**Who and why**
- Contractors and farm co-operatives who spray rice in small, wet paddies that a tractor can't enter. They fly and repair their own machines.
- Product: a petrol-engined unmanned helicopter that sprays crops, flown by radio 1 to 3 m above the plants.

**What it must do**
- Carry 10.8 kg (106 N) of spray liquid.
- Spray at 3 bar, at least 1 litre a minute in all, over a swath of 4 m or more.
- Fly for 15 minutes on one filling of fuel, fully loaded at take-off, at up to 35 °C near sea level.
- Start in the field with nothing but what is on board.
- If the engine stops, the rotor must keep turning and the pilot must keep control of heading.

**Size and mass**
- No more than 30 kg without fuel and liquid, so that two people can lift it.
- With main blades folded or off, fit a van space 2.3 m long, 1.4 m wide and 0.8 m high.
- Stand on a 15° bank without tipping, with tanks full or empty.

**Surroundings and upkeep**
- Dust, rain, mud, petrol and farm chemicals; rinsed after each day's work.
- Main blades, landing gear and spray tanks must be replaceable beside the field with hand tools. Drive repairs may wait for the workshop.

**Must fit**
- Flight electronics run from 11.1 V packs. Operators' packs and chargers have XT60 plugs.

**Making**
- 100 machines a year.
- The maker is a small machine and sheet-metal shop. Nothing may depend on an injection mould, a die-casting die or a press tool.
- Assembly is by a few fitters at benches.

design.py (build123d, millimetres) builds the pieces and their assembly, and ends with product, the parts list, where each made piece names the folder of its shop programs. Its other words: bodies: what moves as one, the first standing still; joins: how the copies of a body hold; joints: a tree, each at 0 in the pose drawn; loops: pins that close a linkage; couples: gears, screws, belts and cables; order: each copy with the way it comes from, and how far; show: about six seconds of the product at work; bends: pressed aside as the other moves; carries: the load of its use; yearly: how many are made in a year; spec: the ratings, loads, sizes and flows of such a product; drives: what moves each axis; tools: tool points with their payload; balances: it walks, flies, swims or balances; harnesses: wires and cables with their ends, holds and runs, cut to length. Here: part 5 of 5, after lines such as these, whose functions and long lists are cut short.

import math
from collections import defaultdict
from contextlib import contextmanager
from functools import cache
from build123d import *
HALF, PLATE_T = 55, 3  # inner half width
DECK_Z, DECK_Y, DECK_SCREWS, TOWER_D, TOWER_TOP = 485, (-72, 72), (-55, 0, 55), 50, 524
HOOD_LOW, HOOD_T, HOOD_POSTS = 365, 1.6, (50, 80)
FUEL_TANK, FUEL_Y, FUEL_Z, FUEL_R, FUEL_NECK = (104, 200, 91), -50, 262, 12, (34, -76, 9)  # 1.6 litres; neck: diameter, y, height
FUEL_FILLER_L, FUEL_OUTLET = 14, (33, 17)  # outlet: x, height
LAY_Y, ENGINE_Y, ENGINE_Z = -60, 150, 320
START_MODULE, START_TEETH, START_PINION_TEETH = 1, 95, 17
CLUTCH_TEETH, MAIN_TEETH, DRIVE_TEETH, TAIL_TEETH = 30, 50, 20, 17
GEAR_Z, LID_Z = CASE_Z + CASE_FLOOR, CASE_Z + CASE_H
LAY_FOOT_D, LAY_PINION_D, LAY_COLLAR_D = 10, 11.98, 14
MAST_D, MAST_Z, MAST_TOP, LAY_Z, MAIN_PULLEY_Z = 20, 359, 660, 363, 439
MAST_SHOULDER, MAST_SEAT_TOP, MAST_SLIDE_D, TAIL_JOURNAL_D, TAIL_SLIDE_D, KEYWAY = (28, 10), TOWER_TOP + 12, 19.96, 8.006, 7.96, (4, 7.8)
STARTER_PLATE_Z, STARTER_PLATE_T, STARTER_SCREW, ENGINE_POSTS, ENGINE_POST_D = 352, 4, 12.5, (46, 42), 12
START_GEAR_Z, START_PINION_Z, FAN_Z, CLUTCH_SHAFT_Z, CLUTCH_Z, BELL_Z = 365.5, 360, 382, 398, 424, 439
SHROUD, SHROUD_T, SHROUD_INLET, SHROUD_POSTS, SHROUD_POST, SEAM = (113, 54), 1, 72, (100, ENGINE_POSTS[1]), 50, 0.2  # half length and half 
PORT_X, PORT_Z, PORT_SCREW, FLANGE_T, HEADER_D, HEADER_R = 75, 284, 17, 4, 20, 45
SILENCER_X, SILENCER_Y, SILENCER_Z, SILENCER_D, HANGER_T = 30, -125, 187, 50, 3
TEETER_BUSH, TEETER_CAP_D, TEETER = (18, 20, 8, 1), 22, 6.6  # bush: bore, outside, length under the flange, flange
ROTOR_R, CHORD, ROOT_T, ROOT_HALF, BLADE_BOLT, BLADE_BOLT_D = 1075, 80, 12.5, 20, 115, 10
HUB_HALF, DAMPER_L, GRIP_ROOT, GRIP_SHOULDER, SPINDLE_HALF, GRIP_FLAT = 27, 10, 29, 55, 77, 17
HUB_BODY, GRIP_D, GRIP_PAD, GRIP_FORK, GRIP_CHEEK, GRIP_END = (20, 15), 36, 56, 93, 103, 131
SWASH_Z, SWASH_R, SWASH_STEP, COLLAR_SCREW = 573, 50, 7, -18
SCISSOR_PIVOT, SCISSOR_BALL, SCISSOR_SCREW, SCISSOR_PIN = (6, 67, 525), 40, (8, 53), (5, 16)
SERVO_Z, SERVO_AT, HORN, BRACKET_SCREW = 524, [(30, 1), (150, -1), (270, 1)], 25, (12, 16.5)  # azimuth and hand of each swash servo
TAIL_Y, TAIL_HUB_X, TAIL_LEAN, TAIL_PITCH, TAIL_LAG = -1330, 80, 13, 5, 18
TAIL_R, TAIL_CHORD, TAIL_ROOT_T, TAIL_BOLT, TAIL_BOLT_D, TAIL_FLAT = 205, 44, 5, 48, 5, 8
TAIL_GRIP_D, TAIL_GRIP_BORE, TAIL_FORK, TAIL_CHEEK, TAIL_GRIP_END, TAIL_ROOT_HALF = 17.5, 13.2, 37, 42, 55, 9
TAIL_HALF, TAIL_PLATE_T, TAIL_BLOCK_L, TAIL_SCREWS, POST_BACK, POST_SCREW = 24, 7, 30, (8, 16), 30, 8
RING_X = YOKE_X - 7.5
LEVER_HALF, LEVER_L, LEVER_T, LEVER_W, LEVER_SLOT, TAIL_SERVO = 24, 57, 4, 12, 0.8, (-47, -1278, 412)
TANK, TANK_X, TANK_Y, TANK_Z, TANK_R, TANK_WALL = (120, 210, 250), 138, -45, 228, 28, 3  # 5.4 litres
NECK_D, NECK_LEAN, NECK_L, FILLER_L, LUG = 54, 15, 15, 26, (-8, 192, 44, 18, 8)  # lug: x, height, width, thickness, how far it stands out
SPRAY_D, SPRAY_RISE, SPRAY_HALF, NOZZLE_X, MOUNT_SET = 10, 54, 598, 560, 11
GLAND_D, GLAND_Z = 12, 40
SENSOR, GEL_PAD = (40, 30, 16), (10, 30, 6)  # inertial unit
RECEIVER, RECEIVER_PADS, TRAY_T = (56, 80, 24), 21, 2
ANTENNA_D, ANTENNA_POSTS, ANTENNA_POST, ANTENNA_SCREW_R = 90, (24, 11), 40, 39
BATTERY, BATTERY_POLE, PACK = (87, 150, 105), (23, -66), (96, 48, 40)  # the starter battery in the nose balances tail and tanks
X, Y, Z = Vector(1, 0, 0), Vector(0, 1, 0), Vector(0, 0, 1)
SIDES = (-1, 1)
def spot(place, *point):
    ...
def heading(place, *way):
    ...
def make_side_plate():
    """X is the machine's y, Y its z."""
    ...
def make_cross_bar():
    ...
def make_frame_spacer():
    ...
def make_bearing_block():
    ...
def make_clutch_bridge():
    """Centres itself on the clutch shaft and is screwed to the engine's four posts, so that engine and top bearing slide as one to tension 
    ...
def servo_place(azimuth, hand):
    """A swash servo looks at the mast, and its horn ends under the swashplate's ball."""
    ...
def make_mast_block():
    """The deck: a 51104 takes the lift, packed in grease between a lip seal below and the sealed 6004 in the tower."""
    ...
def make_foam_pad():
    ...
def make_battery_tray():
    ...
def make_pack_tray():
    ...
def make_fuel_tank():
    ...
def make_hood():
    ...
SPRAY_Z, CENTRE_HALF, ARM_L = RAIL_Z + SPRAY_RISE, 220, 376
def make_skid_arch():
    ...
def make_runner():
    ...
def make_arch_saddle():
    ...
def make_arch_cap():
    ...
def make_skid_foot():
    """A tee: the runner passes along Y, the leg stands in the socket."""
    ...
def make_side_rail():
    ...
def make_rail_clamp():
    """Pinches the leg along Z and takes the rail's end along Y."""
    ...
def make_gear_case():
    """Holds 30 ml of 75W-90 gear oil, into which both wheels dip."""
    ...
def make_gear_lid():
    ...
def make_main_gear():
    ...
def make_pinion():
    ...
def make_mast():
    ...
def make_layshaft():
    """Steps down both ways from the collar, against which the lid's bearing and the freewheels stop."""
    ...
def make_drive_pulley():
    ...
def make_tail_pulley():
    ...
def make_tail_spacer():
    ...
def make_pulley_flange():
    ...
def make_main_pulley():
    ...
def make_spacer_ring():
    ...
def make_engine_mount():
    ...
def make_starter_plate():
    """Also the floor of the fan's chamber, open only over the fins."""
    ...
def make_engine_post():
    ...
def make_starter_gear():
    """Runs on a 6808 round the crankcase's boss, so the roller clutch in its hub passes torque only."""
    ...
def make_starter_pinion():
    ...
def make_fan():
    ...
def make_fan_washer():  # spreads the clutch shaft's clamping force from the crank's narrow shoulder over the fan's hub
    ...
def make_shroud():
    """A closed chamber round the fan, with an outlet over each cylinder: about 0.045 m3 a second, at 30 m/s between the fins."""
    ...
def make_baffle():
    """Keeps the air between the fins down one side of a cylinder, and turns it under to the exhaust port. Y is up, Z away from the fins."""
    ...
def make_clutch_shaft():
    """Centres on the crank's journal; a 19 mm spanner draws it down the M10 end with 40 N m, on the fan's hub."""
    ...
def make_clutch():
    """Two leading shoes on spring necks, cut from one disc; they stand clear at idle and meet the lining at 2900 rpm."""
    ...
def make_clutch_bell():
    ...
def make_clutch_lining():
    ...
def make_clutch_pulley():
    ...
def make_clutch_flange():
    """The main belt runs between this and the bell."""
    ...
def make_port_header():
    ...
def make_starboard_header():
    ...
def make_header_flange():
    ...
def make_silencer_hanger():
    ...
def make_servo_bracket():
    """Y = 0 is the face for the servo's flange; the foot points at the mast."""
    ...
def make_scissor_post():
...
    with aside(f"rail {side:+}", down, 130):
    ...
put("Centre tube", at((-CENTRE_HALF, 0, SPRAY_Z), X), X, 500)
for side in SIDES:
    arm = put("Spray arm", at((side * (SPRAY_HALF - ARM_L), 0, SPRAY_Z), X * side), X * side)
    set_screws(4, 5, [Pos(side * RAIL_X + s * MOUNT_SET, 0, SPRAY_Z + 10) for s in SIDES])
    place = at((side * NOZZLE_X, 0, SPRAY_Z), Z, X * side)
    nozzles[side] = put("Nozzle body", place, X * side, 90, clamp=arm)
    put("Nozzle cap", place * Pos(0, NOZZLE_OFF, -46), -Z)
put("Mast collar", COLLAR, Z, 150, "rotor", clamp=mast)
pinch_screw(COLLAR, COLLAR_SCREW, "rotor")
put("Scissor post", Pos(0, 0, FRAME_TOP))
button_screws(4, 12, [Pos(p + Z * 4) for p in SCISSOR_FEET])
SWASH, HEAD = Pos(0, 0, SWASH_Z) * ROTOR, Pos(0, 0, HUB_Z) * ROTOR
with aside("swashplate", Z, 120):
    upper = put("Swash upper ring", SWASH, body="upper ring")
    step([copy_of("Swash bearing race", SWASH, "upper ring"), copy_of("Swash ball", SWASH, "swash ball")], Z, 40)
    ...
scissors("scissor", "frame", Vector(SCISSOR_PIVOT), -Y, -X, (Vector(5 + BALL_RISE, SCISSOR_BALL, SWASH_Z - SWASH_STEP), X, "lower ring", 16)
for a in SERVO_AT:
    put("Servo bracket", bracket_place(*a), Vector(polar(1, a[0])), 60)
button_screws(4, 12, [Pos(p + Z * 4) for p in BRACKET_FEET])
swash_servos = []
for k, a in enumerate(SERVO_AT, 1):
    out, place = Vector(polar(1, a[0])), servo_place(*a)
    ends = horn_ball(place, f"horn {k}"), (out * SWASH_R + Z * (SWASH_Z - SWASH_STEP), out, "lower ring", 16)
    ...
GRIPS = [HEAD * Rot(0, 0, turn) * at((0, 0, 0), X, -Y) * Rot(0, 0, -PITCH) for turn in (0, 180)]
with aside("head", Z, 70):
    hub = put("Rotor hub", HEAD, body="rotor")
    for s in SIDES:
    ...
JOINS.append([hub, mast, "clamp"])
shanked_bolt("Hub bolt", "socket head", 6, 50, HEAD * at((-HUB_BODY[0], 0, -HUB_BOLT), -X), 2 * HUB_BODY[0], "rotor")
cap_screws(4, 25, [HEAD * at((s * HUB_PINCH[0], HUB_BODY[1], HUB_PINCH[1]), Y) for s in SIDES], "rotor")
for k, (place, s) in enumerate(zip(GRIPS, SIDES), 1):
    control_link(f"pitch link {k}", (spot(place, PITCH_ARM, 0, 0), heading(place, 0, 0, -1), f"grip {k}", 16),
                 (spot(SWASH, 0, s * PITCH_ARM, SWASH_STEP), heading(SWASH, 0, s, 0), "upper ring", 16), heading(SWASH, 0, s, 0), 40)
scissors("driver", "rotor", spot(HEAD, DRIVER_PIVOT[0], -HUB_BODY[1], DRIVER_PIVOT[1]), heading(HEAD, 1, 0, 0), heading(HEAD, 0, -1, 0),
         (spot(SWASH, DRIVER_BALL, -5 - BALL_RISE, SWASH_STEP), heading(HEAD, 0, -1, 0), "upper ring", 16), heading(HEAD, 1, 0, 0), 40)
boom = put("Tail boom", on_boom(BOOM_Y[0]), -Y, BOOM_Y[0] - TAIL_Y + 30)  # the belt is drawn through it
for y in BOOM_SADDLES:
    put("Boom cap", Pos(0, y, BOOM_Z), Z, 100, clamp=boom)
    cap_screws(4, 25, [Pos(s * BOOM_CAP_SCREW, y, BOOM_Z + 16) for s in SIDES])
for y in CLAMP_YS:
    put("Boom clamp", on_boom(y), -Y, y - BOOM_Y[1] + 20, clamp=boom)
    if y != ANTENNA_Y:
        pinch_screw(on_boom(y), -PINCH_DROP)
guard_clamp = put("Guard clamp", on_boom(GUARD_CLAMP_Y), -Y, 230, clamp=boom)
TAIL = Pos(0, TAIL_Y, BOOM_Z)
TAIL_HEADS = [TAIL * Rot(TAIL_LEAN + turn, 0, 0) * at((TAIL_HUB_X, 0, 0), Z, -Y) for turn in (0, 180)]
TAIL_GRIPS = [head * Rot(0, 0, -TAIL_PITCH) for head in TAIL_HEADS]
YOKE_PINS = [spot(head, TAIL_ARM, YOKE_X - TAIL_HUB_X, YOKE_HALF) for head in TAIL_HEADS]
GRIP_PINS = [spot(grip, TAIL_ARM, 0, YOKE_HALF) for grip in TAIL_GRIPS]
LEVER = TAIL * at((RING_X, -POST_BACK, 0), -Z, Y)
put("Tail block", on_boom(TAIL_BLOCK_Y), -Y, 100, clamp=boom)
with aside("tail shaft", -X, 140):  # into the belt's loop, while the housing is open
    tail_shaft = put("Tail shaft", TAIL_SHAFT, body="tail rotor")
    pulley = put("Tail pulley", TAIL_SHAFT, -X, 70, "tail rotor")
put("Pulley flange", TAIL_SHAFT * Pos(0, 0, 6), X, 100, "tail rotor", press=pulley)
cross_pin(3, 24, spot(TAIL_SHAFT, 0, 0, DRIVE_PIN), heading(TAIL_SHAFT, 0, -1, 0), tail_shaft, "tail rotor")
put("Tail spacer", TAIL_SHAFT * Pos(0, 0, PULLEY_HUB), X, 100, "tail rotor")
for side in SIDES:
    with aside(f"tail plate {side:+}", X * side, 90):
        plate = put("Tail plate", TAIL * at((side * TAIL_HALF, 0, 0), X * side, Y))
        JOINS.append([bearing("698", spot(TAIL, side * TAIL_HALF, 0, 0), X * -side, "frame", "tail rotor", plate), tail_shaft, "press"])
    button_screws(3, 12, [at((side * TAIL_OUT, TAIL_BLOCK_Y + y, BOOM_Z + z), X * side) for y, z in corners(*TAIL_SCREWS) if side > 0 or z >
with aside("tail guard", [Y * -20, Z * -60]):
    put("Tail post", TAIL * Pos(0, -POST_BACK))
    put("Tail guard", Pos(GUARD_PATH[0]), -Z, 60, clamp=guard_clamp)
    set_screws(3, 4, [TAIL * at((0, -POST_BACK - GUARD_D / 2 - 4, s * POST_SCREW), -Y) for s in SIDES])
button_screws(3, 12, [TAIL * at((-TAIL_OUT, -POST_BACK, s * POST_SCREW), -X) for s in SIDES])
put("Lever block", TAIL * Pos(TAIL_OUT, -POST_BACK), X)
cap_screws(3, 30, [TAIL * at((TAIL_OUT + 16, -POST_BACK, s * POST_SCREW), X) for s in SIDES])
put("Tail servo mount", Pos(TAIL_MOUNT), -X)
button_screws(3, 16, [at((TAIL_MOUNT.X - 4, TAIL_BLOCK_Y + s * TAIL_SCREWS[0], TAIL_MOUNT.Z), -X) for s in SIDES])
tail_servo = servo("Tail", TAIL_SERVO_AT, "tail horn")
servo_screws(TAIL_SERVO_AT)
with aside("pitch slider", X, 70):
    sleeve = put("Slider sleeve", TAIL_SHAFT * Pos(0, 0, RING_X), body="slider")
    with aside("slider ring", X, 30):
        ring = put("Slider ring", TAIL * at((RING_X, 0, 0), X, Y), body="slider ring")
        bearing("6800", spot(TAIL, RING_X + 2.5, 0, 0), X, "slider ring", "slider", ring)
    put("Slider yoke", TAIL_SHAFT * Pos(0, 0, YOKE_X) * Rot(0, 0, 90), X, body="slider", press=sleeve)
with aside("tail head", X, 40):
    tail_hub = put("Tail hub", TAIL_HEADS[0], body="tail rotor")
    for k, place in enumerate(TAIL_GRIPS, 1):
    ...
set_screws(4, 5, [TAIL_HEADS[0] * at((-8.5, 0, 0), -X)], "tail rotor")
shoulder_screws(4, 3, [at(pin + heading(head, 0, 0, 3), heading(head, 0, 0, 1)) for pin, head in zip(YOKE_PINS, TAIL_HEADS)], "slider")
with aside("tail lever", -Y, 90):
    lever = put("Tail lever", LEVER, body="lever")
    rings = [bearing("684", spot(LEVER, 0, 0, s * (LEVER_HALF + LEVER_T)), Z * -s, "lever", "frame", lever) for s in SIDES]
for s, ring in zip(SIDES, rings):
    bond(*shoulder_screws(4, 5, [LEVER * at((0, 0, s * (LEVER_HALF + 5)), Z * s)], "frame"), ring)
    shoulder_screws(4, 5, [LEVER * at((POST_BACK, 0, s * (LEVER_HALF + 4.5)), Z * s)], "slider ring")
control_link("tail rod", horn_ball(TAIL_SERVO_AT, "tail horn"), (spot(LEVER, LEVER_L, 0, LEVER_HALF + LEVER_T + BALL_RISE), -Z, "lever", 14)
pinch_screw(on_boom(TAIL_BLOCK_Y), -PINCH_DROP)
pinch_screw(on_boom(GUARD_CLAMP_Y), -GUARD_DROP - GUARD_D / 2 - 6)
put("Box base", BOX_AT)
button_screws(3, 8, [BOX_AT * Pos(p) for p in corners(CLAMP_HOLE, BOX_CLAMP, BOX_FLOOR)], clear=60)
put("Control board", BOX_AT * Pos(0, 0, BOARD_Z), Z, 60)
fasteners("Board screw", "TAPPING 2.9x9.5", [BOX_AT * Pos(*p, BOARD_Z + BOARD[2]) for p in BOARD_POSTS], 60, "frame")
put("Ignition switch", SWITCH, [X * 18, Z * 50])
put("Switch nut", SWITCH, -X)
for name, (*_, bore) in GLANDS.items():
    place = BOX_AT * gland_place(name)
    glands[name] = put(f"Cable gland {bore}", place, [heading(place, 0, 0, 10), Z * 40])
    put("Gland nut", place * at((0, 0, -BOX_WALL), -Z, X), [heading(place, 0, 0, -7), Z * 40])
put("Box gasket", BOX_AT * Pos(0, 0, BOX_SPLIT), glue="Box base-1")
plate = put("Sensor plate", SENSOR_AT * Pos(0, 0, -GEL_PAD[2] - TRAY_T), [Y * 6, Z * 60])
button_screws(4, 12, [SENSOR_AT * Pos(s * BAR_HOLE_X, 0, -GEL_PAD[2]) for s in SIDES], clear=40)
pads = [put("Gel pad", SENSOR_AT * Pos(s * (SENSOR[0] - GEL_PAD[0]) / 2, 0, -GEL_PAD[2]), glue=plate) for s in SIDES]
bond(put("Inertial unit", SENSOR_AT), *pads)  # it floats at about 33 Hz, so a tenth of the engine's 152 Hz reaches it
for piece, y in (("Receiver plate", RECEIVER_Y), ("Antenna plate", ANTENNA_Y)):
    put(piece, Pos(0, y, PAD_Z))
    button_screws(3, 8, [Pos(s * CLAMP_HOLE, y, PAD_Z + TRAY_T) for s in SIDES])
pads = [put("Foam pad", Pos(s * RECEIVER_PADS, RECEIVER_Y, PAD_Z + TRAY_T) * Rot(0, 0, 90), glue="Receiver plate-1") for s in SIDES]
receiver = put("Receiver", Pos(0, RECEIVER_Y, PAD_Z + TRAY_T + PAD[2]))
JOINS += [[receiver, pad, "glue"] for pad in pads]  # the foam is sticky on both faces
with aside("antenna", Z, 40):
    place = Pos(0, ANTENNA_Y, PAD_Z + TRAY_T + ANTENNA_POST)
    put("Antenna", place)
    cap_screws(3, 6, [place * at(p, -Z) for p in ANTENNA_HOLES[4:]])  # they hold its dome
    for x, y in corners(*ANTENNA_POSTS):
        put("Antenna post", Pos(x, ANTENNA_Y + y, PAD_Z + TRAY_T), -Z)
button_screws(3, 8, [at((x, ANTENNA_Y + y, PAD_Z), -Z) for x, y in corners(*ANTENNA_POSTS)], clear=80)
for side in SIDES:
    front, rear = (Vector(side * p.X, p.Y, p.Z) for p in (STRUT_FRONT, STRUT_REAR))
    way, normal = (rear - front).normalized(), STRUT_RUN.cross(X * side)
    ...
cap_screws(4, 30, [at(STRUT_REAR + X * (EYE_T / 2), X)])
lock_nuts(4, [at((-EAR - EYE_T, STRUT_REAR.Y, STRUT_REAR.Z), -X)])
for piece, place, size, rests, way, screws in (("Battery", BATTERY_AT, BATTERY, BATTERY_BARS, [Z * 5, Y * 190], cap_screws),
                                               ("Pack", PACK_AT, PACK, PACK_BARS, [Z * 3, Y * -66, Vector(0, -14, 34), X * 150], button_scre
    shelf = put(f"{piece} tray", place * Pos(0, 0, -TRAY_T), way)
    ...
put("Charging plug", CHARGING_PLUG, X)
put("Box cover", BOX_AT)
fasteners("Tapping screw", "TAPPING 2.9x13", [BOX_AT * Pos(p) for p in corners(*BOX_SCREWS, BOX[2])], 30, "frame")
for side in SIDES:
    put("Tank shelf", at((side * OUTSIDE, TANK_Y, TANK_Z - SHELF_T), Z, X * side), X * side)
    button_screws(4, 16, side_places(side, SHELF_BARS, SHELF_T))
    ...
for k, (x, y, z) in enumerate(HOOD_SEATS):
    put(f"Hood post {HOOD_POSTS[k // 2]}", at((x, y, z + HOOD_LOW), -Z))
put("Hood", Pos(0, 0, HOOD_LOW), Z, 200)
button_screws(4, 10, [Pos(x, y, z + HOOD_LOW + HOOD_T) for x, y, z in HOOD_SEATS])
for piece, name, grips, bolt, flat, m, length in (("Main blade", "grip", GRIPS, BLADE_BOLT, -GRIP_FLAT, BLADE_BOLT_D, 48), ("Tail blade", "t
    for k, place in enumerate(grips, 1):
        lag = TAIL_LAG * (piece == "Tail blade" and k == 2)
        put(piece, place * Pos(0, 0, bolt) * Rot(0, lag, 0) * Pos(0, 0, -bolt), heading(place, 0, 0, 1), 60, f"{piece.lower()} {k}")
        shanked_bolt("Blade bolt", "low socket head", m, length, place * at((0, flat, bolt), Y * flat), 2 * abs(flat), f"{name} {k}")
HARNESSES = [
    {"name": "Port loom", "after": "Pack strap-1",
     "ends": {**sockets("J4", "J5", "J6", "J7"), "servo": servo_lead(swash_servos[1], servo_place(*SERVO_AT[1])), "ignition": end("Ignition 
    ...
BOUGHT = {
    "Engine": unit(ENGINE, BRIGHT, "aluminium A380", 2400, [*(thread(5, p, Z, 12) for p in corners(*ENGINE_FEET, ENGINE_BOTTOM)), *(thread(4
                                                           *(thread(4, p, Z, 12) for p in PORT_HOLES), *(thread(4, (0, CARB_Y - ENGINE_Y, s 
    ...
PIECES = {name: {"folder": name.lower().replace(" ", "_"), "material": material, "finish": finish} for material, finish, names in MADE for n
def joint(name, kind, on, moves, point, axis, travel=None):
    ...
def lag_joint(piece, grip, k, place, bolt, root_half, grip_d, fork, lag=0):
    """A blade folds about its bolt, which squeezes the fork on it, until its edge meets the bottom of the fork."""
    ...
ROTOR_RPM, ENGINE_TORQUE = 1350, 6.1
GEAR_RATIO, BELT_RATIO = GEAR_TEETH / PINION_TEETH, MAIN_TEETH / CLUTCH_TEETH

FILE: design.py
JOINTS = [
    joint("main rotor", "hinge", "frame", "rotor", (0, 0, TOWER_TOP - 6), -Z),
    joint("layshaft", "hinge", "frame", "layshaft", (0, LAY_Y, LID_Z + 4), Z),
    joint("clutch bell", "hinge", "frame", "bell", (0, ENGINE_Y, BELL_Z + 4), Z),
    joint("crank", "hinge", "frame", "crank", (0, ENGINE_Y, ENGINE_Z + 30), Z),
    joint("starter", "hinge", "frame", "starter", spot(STARTER, 0, 0, STARTER_PLATE_Z), -Z),
    joint("starter gear", "hinge", "frame", "starter gear", (0, ENGINE_Y, START_GEAR_Z + 8), Z),
    joint("tail rotor", "hinge", "frame", "tail rotor", TAIL.position, X),
    *(joint(f"swash servo {k}", "hinge", "frame", f"horn {k}", servo_place(*a).position, heading(servo_place(*a), 0, 0, a[1]), [-30, 30]) for k, a in enumerate(SERVO_AT, 1)),
    joint("collective", "slide", "rotor", "swash ball", SWASH.position, Z, [-7, 7]),
    joint("cyclic", "ball", "swash ball", "upper ring", SWASH.position, Z, {"tilt": [-10, 10], "lean": [-10, 10], "turn": [-2, 2]}),
    joint("swash bearing", "hinge", "upper ring", "lower ring", SWASH.position - Z * SWASH_STEP, Z),
    *(joint(f"{name} shoulder", "hinge", carrier, f"{name} arm", shoulder, seat[1]) for name, carrier, shoulder, _, seat in SCISSORS),
    *(joint(f"{name} elbow", "hinge", f"{name} arm", f"{name} link", elbow, seat[1]) for name, _, _, elbow, seat in SCISSORS),
    {**joint("teeter", "hinge", "rotor", "spindle", HEAD.position, heading(HEAD, 0, 1, 0), [-TEETER, TEETER]), "holds_by": ["Damper-1", "Spindle-1"]},  # the dampers are squeezed to half before the spindle can meet the hub's bore
    *(joint(f"feathering {k}", "hinge", "spindle", f"grip {k}", spot(p, 0, 0, GRIP_SHOULDER), heading(p, 0, 0, -1)) for k, p in enumerate(GRIPS, 1)),
    *(lag_joint("Main blade", "Blade grip", k, p, BLADE_BOLT, ROOT_HALF, GRIP_D, GRIP_FORK) for k, p in enumerate(GRIPS, 1)),
    joint("tail servo", "hinge", "frame", "tail horn", TAIL_SERVO, Z, [-24, 24]),
    joint("tail lever", "hinge", "frame", "lever", LEVER.position, Z),
    joint("tail slider", "slide", "tail rotor", "slider", spot(TAIL, RING_X, 0, 0), X, [-5.5, 5.5]),
    joint("slider bearing", "hinge", "slider", "slider ring", spot(TAIL, RING_X, 0, 0), X),
    *(joint(f"tail pitch {k}", "hinge", "tail rotor", f"tail grip {k}", spot(p, 0, 0, 20), heading(p, 0, 0, -1)) for k, p in enumerate(TAIL_GRIPS, 1)),
    *(joint(f"tail link {k}", "hinge", "slider", f"tail link {k}", pin, heading(p, 0, 0, 1)) for k, (pin, p) in enumerate(zip(YOKE_PINS, TAIL_HEADS), 1)),
    *(lag_joint("Tail blade", "Tail grip", k, p, TAIL_BOLT, TAIL_ROOT_HALF, TAIL_GRIP_D, TAIL_FORK, TAIL_LAG * (k == 2)) for k, p in enumerate(TAIL_GRIPS, 1)),
    joint("throttle servo", "hinge", "frame", "throttle horn", THROTTLE_SERVO.position, X, [-37.5, 37.5]),
    joint("throttle", "hinge", "frame", "throttle", THROTTLE_AT, X),
    *(joint(body, "ball", first[2], body, first[0], first[1]) for body, first, _ in LINKS),
]
LOOPS = [
    *({"type": "ball", "between": [body, second[2]], "at": numbers(second[0]), "axis": numbers(second[1])} for body, _, second in LINKS),
    *({"type": "ball", "between": [f"{name} link", seat[2]], "at": numbers(seat[0]), "axis": numbers(seat[1])} for name, *_, seat in SCISSORS),
    {"type": "slot", "between": ["lever", "slider ring"], "at": numbers(spot(LEVER, POST_BACK, 0, LEVER_HALF + LEVER_T / 2)), "axis": [0, 0, 1], "along": [0, 1, 0]},  # both of the ring's pins run in the fork's slots
    *({"between": [f"tail link {k}", f"tail grip {k}"], "at": numbers(pin), "axis": numbers(heading(p, 0, 0, 1))} for k, (pin, p) in enumerate(zip(GRIP_PINS, TAIL_HEADS), 1)),
]

if __name__ == "__main__":
    assembly = Compound(children=[
        *[place * make_side_plate() for place in PLACES["Side plate"]],  # Side plate
        *[place * make_plain(0, 4, 12) for place in PLACES["Clinch stud"]],  # Clinch stud
        *[place * make_arch_saddle() for place in PLACES["Arch saddle"]],  # Arch saddle
        *[place * make_foam_pad() for place in PLACES["Foam pad"]],  # Foam pad
        *[place * make_rubber_buffer() for place in PLACES["Rubber buffer"]],  # Rubber buffer
        *[place * make_screw("ISO7380", 4, 12) for place in PLACES["Button screw M4x12"]],  # Button screw M4x12
        PLACES["Ignition unit"][0] * make_flanged_box(44, 26),  # Ignition unit-1
        *[place * make_lock_nut(4) for place in PLACES["Lock nut M4"]],  # Lock nut M4
        PLACES["Fuel valve"][0] * make_fuel_valve(),  # Fuel valve-1
        PLACES["Thin nut"][0] * make_thin_nut(8, 13, 4),  # Thin nut-1
        *[place * make_cross_bar() for place in PLACES["Cross bar"]],  # Cross bar
        *[place * make_frame_spacer() for place in PLACES["Frame spacer"]],  # Frame spacer
        *[place * make_boom_saddle() for place in PLACES["Boom saddle"]],  # Boom saddle
        PLACES["Gear lid"][0] * make_gear_lid(),  # Gear lid-1
        PLACES["Lip seal"][0] * make_plain(MAST_D, 30, 7),  # Lip seal-1
        *[place * make_bearing("6001", True) for place in PLACES["Bearing 6001 outer"]],  # Bearing 6001 outer
        *[place * make_bearing("6001", False) for place in PLACES["Bearing 6001 inner"]],  # Bearing 6001 inner
        PLACES["Rotor speed sensor"][0] * make_hall_sensor(),  # Rotor speed sensor-1
        PLACES["Oil filler"][0] * make_oil_filler(),  # Oil filler-1
        PLACES["Layshaft seal"][0] * make_plain(LAY_COLLAR_D, 22, 3),  # Layshaft seal-1
        PLACES["Mast"][0] * make_mast(),  # Mast-1
        PLACES["Main gear"][0] * make_main_gear(),  # Main gear-1
        PLACES["Spring pin 6x32"][0] * make_spring_pin(6, 32),  # Spring pin 6x32-1
        PLACES["Layshaft"][0] * make_layshaft(),  # Layshaft-1
        PLACES["Pinion"][0] * make_pinion(),  # Pinion-1
        PLACES["Spring pin 4x20"][0] * make_spring_pin(4, 20),  # Spring pin 4x20-1
        PLACES["Gear case"][0] * make_gear_case(),  # Gear case-1
        PLACES["Drain plug"][0] * make_set_screw(6, 8),  # Drain plug-1
        PLACES["Bearing 6000 outer"][0] * make_bearing("6000", True),  # Bearing 6000 outer-1
        PLACES["Bearing 6000 inner"][0] * make_bearing("6000", False),  # Bearing 6000 inner-1
        *[place * make_bearing("6004", True) for place in PLACES["Bearing 6004 outer"]],  # Bearing 6004 outer
        *[place * make_bearing("6004", False) for place in PLACES["Bearing 6004 inner"]],  # Bearing 6004 inner
        *[place * make_dowel(5, 16) for place in PLACES["Dowel 5x16"]],  # Dowel 5x16
        *[place * make_screw("ISO4762", 4, 20) for place in PLACES["Cap screw M4x20"]],  # Cap screw M4x20
        PLACES["Drive pulley"][0] * make_drive_pulley(),  # Drive pulley-1
        *[place * make_pulley_flange() for place in PLACES["Pulley flange"]],  # Pulley flange
        *[place * make_spring_pin(3, 24) for place in PLACES["Spring pin 3x24"]],  # Spring pin 3x24
        PLACES["Main pulley"][0] * make_main_pulley(),  # Main pulley-1
        *[place * make_freewheel(True) for place in PLACES["Freewheel outer"]],  # Freewheel outer
        *[place * make_freewheel(False) for place in PLACES["Freewheel inner"]],  # Freewheel inner
        *[place * make_spacer_ring() for place in PLACES["Spacer ring"]],  # Spacer ring
        PLACES["Fuel tank"][0] * make_fuel_tank(),  # Fuel tank-1
        PLACES["Fuel filler"][0] * make_plain(FUEL_NECK[0] - 9, FUEL_NECK[0], FUEL_FILLER_L),  # Fuel filler-1
        PLACES["Fuel cap"][0] * make_screw_cap(FUEL_NECK[0], 42, 16),  # Fuel cap-1
        PLACES["Fuel pickup"][0] * make_fuel_pickup(),  # Fuel pickup-1
        PLACES["Fuel inlet"][0] * make_fuel_inlet(),  # Fuel inlet-1
        PLACES["Fuel vent"][0] * make_fuel_inlet(),  # Fuel vent-1
        PLACES["Engine"][0] * make_engine(),  # Engine-1
        PLACES["Crankshaft"][0] * make_crankshaft(),  # Crankshaft-1
        PLACES["Timing pickup"][0] * make_timing_pickup(),  # Timing pickup-1
        PLACES["Engine mount"][0] * make_engine_mount(),  # Engine mount-1
        *[place * make_screw("ISO4762", 5, 20) for place in PLACES["Cap screw M5x20"]],  # Cap screw M5x20
        PLACES["Starter plate"][0] * make_starter_plate(),  # Starter plate-1
        PLACES["Starter motor"][0] * make_starter_motor(),  # Starter motor-1
        PLACES["Starter shaft"][0] * make_starter_shaft(),  # Starter shaft-1
        PLACES["Starter pinion"][0] * make_starter_pinion(),  # Starter pinion-1
        *[place * make_set_screw(3, 4) for place in PLACES["Set screw M3x4"]],  # Set screw M3x4
        *[place * make_standoff(4, SHROUD_POST) for place in PLACES["Shroud post"]],  # Shroud post
        *[place * make_engine_post() for place in PLACES["Engine post"]],  # Engine post
        *[place * make_baffle() for place in PLACES["Baffle"]],  # Baffle
        PLACES["Spring pin 2.5x12"][0] * make_spring_pin(2.5, 12),  # Spring pin 2.5x12-1
        PLACES["Bearing 6808 outer"][0] * make_bearing("6808", True),  # Bearing 6808 outer-1
        PLACES["Bearing 6808 inner"][0] * make_bearing("6808", False),  # Bearing 6808 inner-1
        PLACES["Starter gear"][0] * make_starter_gear(),  # Starter gear-1
        PLACES["Starter clutch"][0] * make_plain(16.04, 22, 16),  # Starter clutch-1
        PLACES["Fan washer"][0] * make_fan_washer(),  # Fan washer-1
        PLACES["Fan"][0] * make_fan(),  # Fan-1
        PLACES["Clutch shaft"][0] * make_clutch_shaft(),  # Clutch shaft-1
        PLACES["Clutch"][0] * make_clutch(),  # Clutch-1
        *[place * make_screw("ISO4762", 4, 12) for place in PLACES["Cap screw M4x12"]],  # Cap screw M4x12
        PLACES["Shroud"][0] * make_shroud(),  # Shroud-1
        *[place * make_screw("ISO7380", 4, 10) for place in PLACES["Button screw M4x10"]],  # Button screw M4x10
        PLACES["Clutch pulley"][0] * make_clutch_pulley(),  # Clutch pulley-1
        PLACES["Clutch flange"][0] * make_clutch_flange(),  # Clutch flange-1
        *[place * make_screw("ISO7380", 3, 6) for place in PLACES["Button screw M3x6"]],  # Button screw M3x6
        *[place * make_bearing("6901", True) for place in PLACES["Bearing 6901 outer"]],  # Bearing 6901 outer
        *[place * make_bearing("6901", False) for place in PLACES["Bearing 6901 inner"]],  # Bearing 6901 inner
        PLACES["Clutch bell"][0] * make_clutch_bell(),  # Clutch bell-1
        PLACES["Clutch lining"][0] * make_clutch_lining(),  # Clutch lining-1
        PLACES["Carburettor"][0] * make_carburettor(),  # Carburettor-1
        PLACES["Throttle"][0] * make_throttle(),  # Throttle-1
        *[place * make_screw("ISO4762", 4, 40) for place in PLACES["Cap screw M4x40"]],  # Cap screw M4x40
        PLACES["Air filter"][0] * make_air_filter(),  # Air filter-1
        PLACES["Main belt"][0] * make_main_belt(),  # Main belt-1
        PLACES["Bearing block"][0] * make_bearing_block(),  # Bearing block-1
        PLACES["Clutch bridge"][0] * make_clutch_bridge(),  # Clutch bridge-1
        PLACES["Mast block"][0] * make_mast_block(),  # Mast block-1
        PLACES["Mast seal"][0] * make_plain(MAST_SHOULDER[0], 38, 7),  # Mast seal-1
        PLACES["Thrust bearing 20 housing washer"][0] * make_thrust("51104", True),  # Thrust bearing 20 housing washer-1
        PLACES["Thrust bearing 20 shaft washer"][0] * make_thrust("51104", False),  # Thrust bearing 20 shaft washer-1
        PLACES["Starter relay"][0] * make_flanged_box(32, 30),  # Starter relay-1
        *[place * make_grommet(10, PLATE_T) for place in PLACES["Cable grommet"]],  # Cable grommet
        PLACES["Throttle servo"][0] * make_servo_case(),  # Throttle servo-1
        PLACES["Throttle servo horn"][0] * make_servo_horn(),  # Throttle servo horn-1
        *[place * make_screw("ISO4762", 3, 6) for place in PLACES["Cap screw M3x6"]],  # Cap screw M3x6
        PLACES["Control rod 42"][0] * make_rod(42),  # Control rod 42-1
        *[place * make_rod_end() for place in PLACES["Rod end"]],  # Rod end
        *[place * make_rod_end_ball() for place in PLACES["Rod end ball"]],  # Rod end ball
        *[place * make_screw("ISO4762", 3, 14) for place in PLACES["Cap screw M3x14"]],  # Cap screw M3x14
        *[place * make_skid_arch() for place in PLACES["Skid arch"]],  # Skid arch
        *[place * make_arch_cap() for place in PLACES["Arch cap"]],  # Arch cap
        *[place * make_screw("ISO4762", 4, 16) for place in PLACES["Cap screw M4x16"]],  # Cap screw M4x16
        PLACES["Port header"][0] * make_port_header(),  # Port header-1
        *[place * make_header_flange() for place in PLACES["Header flange"]],  # Header flange
        *[place * make_plain(HEADER_D, 26, 34) for place in PLACES["Exhaust coupler"]],  # Exhaust coupler
        PLACES["Starboard header"][0] * make_starboard_header(),  # Starboard header-1
        PLACES["Silencer hanger"][0] * make_silencer_hanger(),  # Silencer hanger-1
        *[place * make_grommet(SILENCER_D, HANGER_T) for place in PLACES["Silencer grommet"]],  # Silencer grommet
        *[place * make_silencer() for place in PLACES["Silencer"]],  # Silencer
        *[place * make_side_rail() for place in PLACES["Side rail"]],  # Side rail
        *[place * make_pump_clamp() for place in PLACES["Pump clamp"]],  # Pump clamp
        *[place * make_spray_pump() for place in PLACES["Spray pump"]],  # Spray pump
        *[place * make_arm_mount() for place in PLACES["Arm mount"]],  # Arm mount
        *[place * make_rail_clamp() for place in PLACES["Rail clamp"]],  # Rail clamp
        *[place * make_set_screw(4, 5) for place in PLACES["Set screw M4x5"]],  # Set screw M4x5
        *[place * make_runner() for place in PLACES["Runner"]],  # Runner
        *[place * make_skid_foot() for place in PLACES["Skid foot"]],  # Skid foot
        *[place * make_tube_plug() for place in PLACES["Tube plug"]],  # Tube plug
        *[place * make_screw("ISO4762", 3, 30) for place in PLACES["Cap screw M3x30"]],  # Cap screw M3x30
        *[place * make_lock_nut(3) for place in PLACES["Lock nut M3"]],  # Lock nut M3
        PLACES["Centre tube"][0] * make_centre_tube(),  # Centre tube-1
        *[place * make_spray_arm() for place in PLACES["Spray arm"]],  # Spray arm
        *[place * make_nozzle_body() for place in PLACES["Nozzle body"]],  # Nozzle body
        *[place * make_nozzle_cap() for place in PLACES["Nozzle cap"]],  # Nozzle cap
        PLACES["Mast collar"][0] * make_mast_collar(),  # Mast collar-1
        PLACES["Scissor post"][0] * make_scissor_post(),  # Scissor post-1
        PLACES["Swash upper ring"][0] * make_swash_upper_ring(),  # Swash upper ring-1
        PLACES["Swash bearing race"][0] * make_swash_bearing_race(),  # Swash bearing race-1
        PLACES["Swash ball"][0] * make_swash_ball(),  # Swash ball-1
        PLACES["Swash lower ring"][0] * make_swash_lower_ring(),  # Swash lower ring-1
        PLACES["Swash retainer"][0] * make_swash_retainer(),  # Swash retainer-1
        PLACES["Snap ring"][0] * make_snap_ring(),  # Snap ring-1
        PLACES["Bearing 3808 outer"][0] * make_bearing("3808", True),  # Bearing 3808 outer-1
        PLACES["Bearing 3808 inner"][0] * make_bearing("3808", False),  # Bearing 3808 inner-1
        *[place * make_scissor_link() for place in PLACES["Scissor link"]],  # Scissor link
        PLACES["Control rod 21"][0] * make_rod(21),  # Control rod 21-1
        PLACES["Control rod 31"][0] * make_rod(31),  # Control rod 31-1
        *[place * make_scissor_arm() for place in PLACES["Scissor arm"]],  # Scissor arm
        *[place * make_shoulder_screw(*SCISSOR_PIN) for place in PLACES["Shoulder screw 5x16"]],  # Shoulder screw 5x16
        *[place * make_shoulder_screw(4, 5) for place in PLACES["Shoulder screw 4x5"]],  # Shoulder screw 4x5
        *[place * make_screw("ISO4762", 3, 16) for place in PLACES["Cap screw M3x16"]],  # Cap screw M3x16
        *[place * make_servo_bracket() for place in PLACES["Servo bracket"]],  # Servo bracket
        *[place * make_servo_case() for place in PLACES["Swash servo"]],  # Swash servo
        *[place * make_servo_horn() for place in PLACES["Swash servo horn"]],  # Swash servo horn
        *[place * make_rod(22) for place in PLACES["Control rod 22"]],  # Control rod 22
        *[place * make_screw("ISO4762", 3, 8) for place in PLACES["Cap screw M3x8"]],  # Cap screw M3x8
        PLACES["Rotor hub"][0] * make_rotor_hub(),  # Rotor hub-1
        PLACES["Spindle"][0] * make_spindle(),  # Spindle-1
        *[place * make_teeter_cap() for place in PLACES["Teeter cap"]],  # Teeter cap
        *[place * make_teeter_bush() for place in PLACES["Teeter bush"]],  # Teeter bush
        PLACES["Teeter pin"][0] * make_teeter_pin(),  # Teeter pin-1
        *[place * make_screw("ISO7380", 4, 8) for place in PLACES["Button screw M4x8"]],  # Button screw M4x8
        *[place * make_damper() for place in PLACES["Damper"]],  # Damper
        *[place * make_blade_grip() for place in PLACES["Blade grip"]],  # Blade grip
        *[place * make_cheek_pad() for place in PLACES["Cheek pad"]],  # Cheek pad
        *[place * make_backing_ring() for place in PLACES["Backing ring"]],  # Backing ring
        *[place * make_pitch_arm() for place in PLACES["Pitch arm"]],  # Pitch arm
        *[place * make_thrust("51101", True) for place in PLACES["Thrust bearing 12 housing washer"]],  # Thrust bearing 12 housing washer
        *[place * make_thrust("51101", False) for place in PLACES["Thrust bearing 12 shaft washer"]],  # Thrust bearing 12 shaft washer
        *[place * make_spindle_washer() for place in PLACES["Spindle washer"]],  # Spindle washer
        *[place * make_screw("ISO4762", 8, 16) for place in PLACES["Cap screw M8x16"]],  # Cap screw M8x16
        PLACES["Hub bolt M6x50"][0] * make_screw("ISO4762", 6, 50),  # Hub bolt M6x50-1
        PLACES["Washer M6"][0] * make_plain(*WASHERS[6]),  # Washer M6-1
        PLACES["Lock nut M6"][0] * make_lock_nut(6),  # Lock nut M6-1
        *[place * make_rod(81) for place in PLACES["Control rod 81"]],  # Control rod 81
        PLACES["Tail boom"][0] * make_tail_boom(),  # Tail boom-1
        *[place * make_boom_cap() for place in PLACES["Boom cap"]],  # Boom cap
        *[place * make_screw("ISO4762", 4, 25) for place in PLACES["Cap screw M4x25"]],  # Cap screw M4x25
        *[place * make_boom_clamp() for place in PLACES["Boom clamp"]],  # Boom clamp
        PLACES["Guard clamp"][0] * make_guard_clamp(),  # Guard clamp-1
        PLACES["Tail block"][0] * make_tail_block(),  # Tail block-1

        PLACES["Tail post"][0] * make_tail_post(),  # Tail post-1
        PLACES["Tail shaft"][0] * make_tail_shaft(),  # Tail shaft-1
        PLACES["Tail pulley"][0] * make_tail_pulley(),  # Tail pulley-1
        PLACES["Tail spacer"][0] * make_tail_spacer(),  # Tail spacer-1
        *[place * make_tail_plate() for place in PLACES["Tail plate"]],  # Tail plate
        *[place * make_bearing("698", True) for place in PLACES["Bearing 698 outer"]],  # Bearing 698 outer
        *[place * make_bearing("698", False) for place in PLACES["Bearing 698 inner"]],  # Bearing 698 inner
        *[place * make_screw("ISO7380", 3, 12) for place in PLACES["Button screw M3x12"]],  # Button screw M3x12
        PLACES["Lever block"][0] * make_lever_block(),  # Lever block-1
        PLACES["Tail servo mount"][0] * make_tail_servo_mount(),  # Tail servo mount-1
        *[place * make_screw("ISO7380", 3, 16) for place in PLACES["Button screw M3x16"]],  # Button screw M3x16
        PLACES["Tail servo"][0] * make_servo_case(),  # Tail servo-1
        PLACES["Tail servo horn"][0] * make_servo_horn(),  # Tail servo horn-1
        PLACES["Slider sleeve"][0] * make_slider_sleeve(),  # Slider sleeve-1
        PLACES["Slider ring"][0] * make_slider_ring(),  # Slider ring-1
        PLACES["Bearing 6800 outer"][0] * make_bearing("6800", True),  # Bearing 6800 outer-1
        PLACES["Bearing 6800 inner"][0] * make_bearing("6800", False),  # Bearing 6800 inner-1
        PLACES["Slider yoke"][0] * make_slider_yoke(),  # Slider yoke-1
        PLACES["Tail hub"][0] * make_tail_hub(),  # Tail hub-1
        *[place * make_tail_grip() for place in PLACES["Tail grip"]],  # Tail grip
        *[place * make_tail_cheek_pad() for place in PLACES["Tail cheek pad"]],  # Tail cheek pad
        *[place * make_bearing("686", True) for place in PLACES["Bearing 686 outer"]],  # Bearing 686 outer
        *[place * make_bearing("686", False) for place in PLACES["Bearing 686 inner"]],  # Bearing 686 inner
        *[place * make_tail_link() for place in PLACES["Tail link"]],  # Tail link
        *[place * make_shoulder_screw(4, 3) for place in PLACES["Shoulder screw 4x3"]],  # Shoulder screw 4x3
        *[place * make_thrust("F6-12M", True) for place in PLACES["Thrust bearing 6 housing washer"]],  # Thrust bearing 6 housing washer
        *[place * make_thrust("F6-12M", False) for place in PLACES["Thrust bearing 6 shaft washer"]],  # Thrust bearing 6 shaft washer
        *[place * make_tail_backing_ring() for place in PLACES["Tail backing ring"]],  # Tail backing ring
        *[place * make_tail_washer() for place in PLACES["Tail washer"]],  # Tail washer
        PLACES["Tail lever"][0] * make_tail_lever(),  # Tail lever-1
        *[place * make_bearing("684", True) for place in PLACES["Bearing 684 outer"]],  # Bearing 684 outer
        *[place * make_bearing("684", False) for place in PLACES["Bearing 684 inner"]],  # Bearing 684 inner
        PLACES["Control rod 68"][0] * make_rod(68),  # Control rod 68-1
        PLACES["Tail guard"][0] * make_tail_guard(),  # Tail guard-1
        PLACES["Tail belt"][0] * make_tail_belt(),  # Tail belt-1
        PLACES["Box base"][0] * make_box_base(),  # Box base-1
        *[place * make_screw("ISO7380", 3, 8) for place in PLACES["Button screw M3x8"]],  # Button screw M3x8
        PLACES["Control board"][0] * make_control_board(),  # Control board-1
        *[place * make_tapping_screw(9.5) for place in PLACES["Board screw"]],  # Board screw
        *[place * make_gland(5) for place in PLACES["Cable gland 5"]],  # Cable gland 5
        *[place * make_gland(6.5) for place in PLACES["Cable gland 6.5"]],  # Cable gland 6.5
        PLACES["Cable gland 7.5"][0] * make_gland(7.5),  # Cable gland 7.5-1
        *[place * make_thin_nut(GLAND_D, 15, 4) for place in PLACES["Gland nut"]],  # Gland nut
        PLACES["Box gasket"][0] * make_box_gasket(),  # Box gasket-1
        PLACES["Sensor plate"][0] * make_sensor_plate(),  # Sensor plate-1
        *[place * make_soft_box(GEL_PAD, 0.5) for place in PLACES["Gel pad"]],  # Gel pad
        PLACES["Inertial unit"][0] * make_soft_box(SENSOR, 1),  # Inertial unit-1
        PLACES["Box cover"][0] * make_box_cover(),  # Box cover-1
        PLACES["Ignition switch"][0] * make_toggle_switch(),  # Ignition switch-1
        PLACES["Switch nut"][0] * make_thin_nut(6, 8, 1.6),  # Switch nut-1
        *[place * make_tapping_screw(13) for place in PLACES["Tapping screw"]],  # Tapping screw
        PLACES["Receiver plate"][0] * make_receiver_plate(),  # Receiver plate-1
        PLACES["Antenna plate"][0] * make_antenna_plate(),  # Antenna plate-1
        PLACES["Receiver"][0] * make_soft_box(RECEIVER, 2),  # Receiver-1
        PLACES["Antenna"][0] * make_antenna(),  # Antenna-1
        *[place * make_standoff(3, ANTENNA_POST, 6) for place in PLACES["Antenna post"]],  # Antenna post
        *[place * make_boom_strut() for place in PLACES["Boom strut"]],  # Boom strut
        *[place * make_strut_eye() for place in PLACES["Strut eye"]],  # Strut eye
        *[place * make_screw("ISO7380", 4, 16) for place in PLACES["Button screw M4x16"]],  # Button screw M4x16
        PLACES["Cap screw M4x30"][0] * make_screw("ISO4762", 4, 30),  # Cap screw M4x30-1
        PLACES["Battery tray"][0] * make_battery_tray(),  # Battery tray-1
        PLACES["Battery"][0] * make_battery(),  # Battery-1
        PLACES["Battery strap"][0] * make_strap(BATTERY[0], BATTERY[2] + TRAY_T),  # Battery strap-1
        PLACES["Pack tray"][0] * make_pack_tray(),  # Pack tray-1
        PLACES["Pack"][0] * make_soft_box(PACK, 3),  # Pack-1
        PLACES["Pack strap"][0] * make_strap(PACK[0], PACK[2] + TRAY_T),  # Pack strap-1
        PLACES["Charging plug"][0] * make_charging_plug(),  # Charging plug-1
        *[place * make_tank_shelf() for place in PLACES["Tank shelf"]],  # Tank shelf
        *[place * make_spray_tank() for place in PLACES["Spray tank"]],  # Spray tank
        *[place * make_plain(NECK_D - 8, NECK_D, FILLER_L) for place in PLACES["Tank filler"]],  # Tank filler
        *[place * make_screw_cap(NECK_D, 68, 28, 1) for place in PLACES["Tank cap"]],  # Tank cap
        *[place * make_tank_outlet() for place in PLACES["Tank outlet"]],  # Tank outlet
        *[place * make_tank_hoop() for place in PLACES["Tank hoop"]],  # Tank hoop
        *[place * make_plain(4.3, 9, 0.5) for place in PLACES["Wave washer"]],  # Wave washer
        *[place * make_wing_nut() for place in PLACES["Wing nut"]],  # Wing nut
        *[place * make_standoff(4, HOOD_POSTS[0], 8) for place in PLACES["Hood post 50"]],  # Hood post 50
        *[place * make_standoff(4, HOOD_POSTS[1], 8) for place in PLACES["Hood post 80"]],  # Hood post 80
        PLACES["Hood"][0] * make_hood(),  # Hood-1
        *[place * make_main_blade() for place in PLACES["Main blade"]],  # Main blade
        *[place * make_screw("DIN7984", 10, 48) for place in PLACES["Blade bolt M10x48"]],  # Blade bolt M10x48
        *[place * make_plain(*WASHERS[10]) for place in PLACES["Washer M10"]],  # Washer M10
        *[place * make_lock_nut(10) for place in PLACES["Lock nut M10"]],  # Lock nut M10
        *[place * make_tail_blade() for place in PLACES["Tail blade"]],  # Tail blade
        *[place * make_screw("DIN7984", 5, 24) for place in PLACES["Blade bolt M5x24"]],  # Blade bolt M5x24
        *[place * make_plain(*WASHERS[5]) for place in PLACES["Washer M5"]],  # Washer M5
        *[place * make_lock_nut(5) for place in PLACES["Lock nut M5"]],  # Lock nut M5
    ])

product = {
    "name": "Crop-spraying unmanned helicopter",
    "yearly": 100,
    "pieces": {**PIECES, **BOUGHT, **STANDARD},
    "bodies": dict(BODIES),
    "joins": JOINS,
    "joints": JOINTS,
    "loops": LOOPS,
    "couples": [{"follows": "layshaft", "drive": "main rotor", "ratio": GEAR_RATIO, "between": ["Pinion-1", "Main gear-1"]},
                {"follows": "clutch bell", "drive": "layshaft", "between": ["Clutch pulley-1", "Main pulley-1"], "belt": "Main belt-1"},
                {"follows": "crank", "drive": "clutch bell", "ratio": 1, "between": ["Clutch-1", "Clutch lining-1"], "friction": True},  # a centrifugal clutch, which is open at idle
                {"follows": "tail rotor", "drive": "layshaft", "ratio": DRIVE_TEETH / TAIL_TEETH, "between": ["Tail pulley-1", "Drive pulley-1"], "belt": "Tail belt-1"},
                {"follows": "starter gear", "drive": "starter", "ratio": START_PINION_TEETH / START_TEETH, "between": ["Starter gear-1", "Starter pinion-1"]}],
    "drives": [{"joint": "main rotor", "by": ["Engine-1", "Crankshaft-1"], "rated": 33, "peak": round(0.95 * ENGINE_TORQUE * GEAR_RATIO * BELT_RATIO), "speed": 6 * ROTOR_RPM},
               *({"joint": f"swash servo {k}", "by": pair, "rated": 2.1, "peak": 5.1, "speed": 300} for k, pair in enumerate(swash_servos, 1)),
               {"joint": "tail servo", "by": tail_servo, "rated": 1.22, "peak": 3.0, "speed": 430},
               {"joint": "throttle servo", "by": throttle_servo, "rated": 0.25, "peak": 0.58, "speed": 400},
               {"joint": "starter", "by": ["Starter motor-1", "Starter shaft-1"], "rated": 0.45, "peak": 1.6, "speed": 30000}],
    "tools": [{"on": f"Spray tank-{k}", "at": [side * TANK_X, TANK_Y, TANK_Z + TANK[2] / 2], "payload_kg": 5.4} for k, side in enumerate(SIDES, 1)],
    "bends": [[f"Damper-{k}", "Spindle-1"] for k in (1, 2)],
    "balances": True,
    "harnesses": HARNESSES,
    "order": ORDER,
    "show": [{"move": {"starter": 720, "throttle servo": -30}, "seconds": 0.6},
             {"move": {"main rotor": 180, "tail blade lag 2": -TAIL_LAG, "throttle servo": 30, "swash servo 1": -13, "swash servo 2": -13, "swash servo 3": -13}, "seconds": 1.2},
             {"move": {"main rotor": 540, "swash servo 1": 13, "swash servo 2": 13, "swash servo 3": 13, "tail servo": -20}, "seconds": 1.4, "steady": True},
             {"move": {"main rotor": 900, "swash servo 1": -4, "swash servo 2": -4, "swash servo 3": 20, "tail servo": 0}, "seconds": 1.4, "steady": True},
             {"move": {"main rotor": 1260, "swash servo 1": 18, "swash servo 2": -10, "swash servo 3": 4, "tail servo": 20}, "seconds": 1.4, "steady": True}],
    "carries": [{"on": ["Spray tank-1", "Spray tank-2"], "newtons": 106}],
    "spec": {"grams": 26000,
             "volts": 11.1,
             "flows": [{"of": "water", "bar": 3, "in": [s * (NOZZLE_X + NOZZLE_BARB[0] + 2), s * NOZZLE_OFF, SPRAY_Z + NOZZLE_BARB[1]], "out": [s * NOZZLE_X, s * NOZZLE_OFF, SPRAY_Z - 60], "bore": 4} for s in SIDES],
             "work": [{"drive": "tail servo", "by": "motor", "out": "tail slider", "travel": 10.5, "newtons": 85, "rated": 3000}]},
}
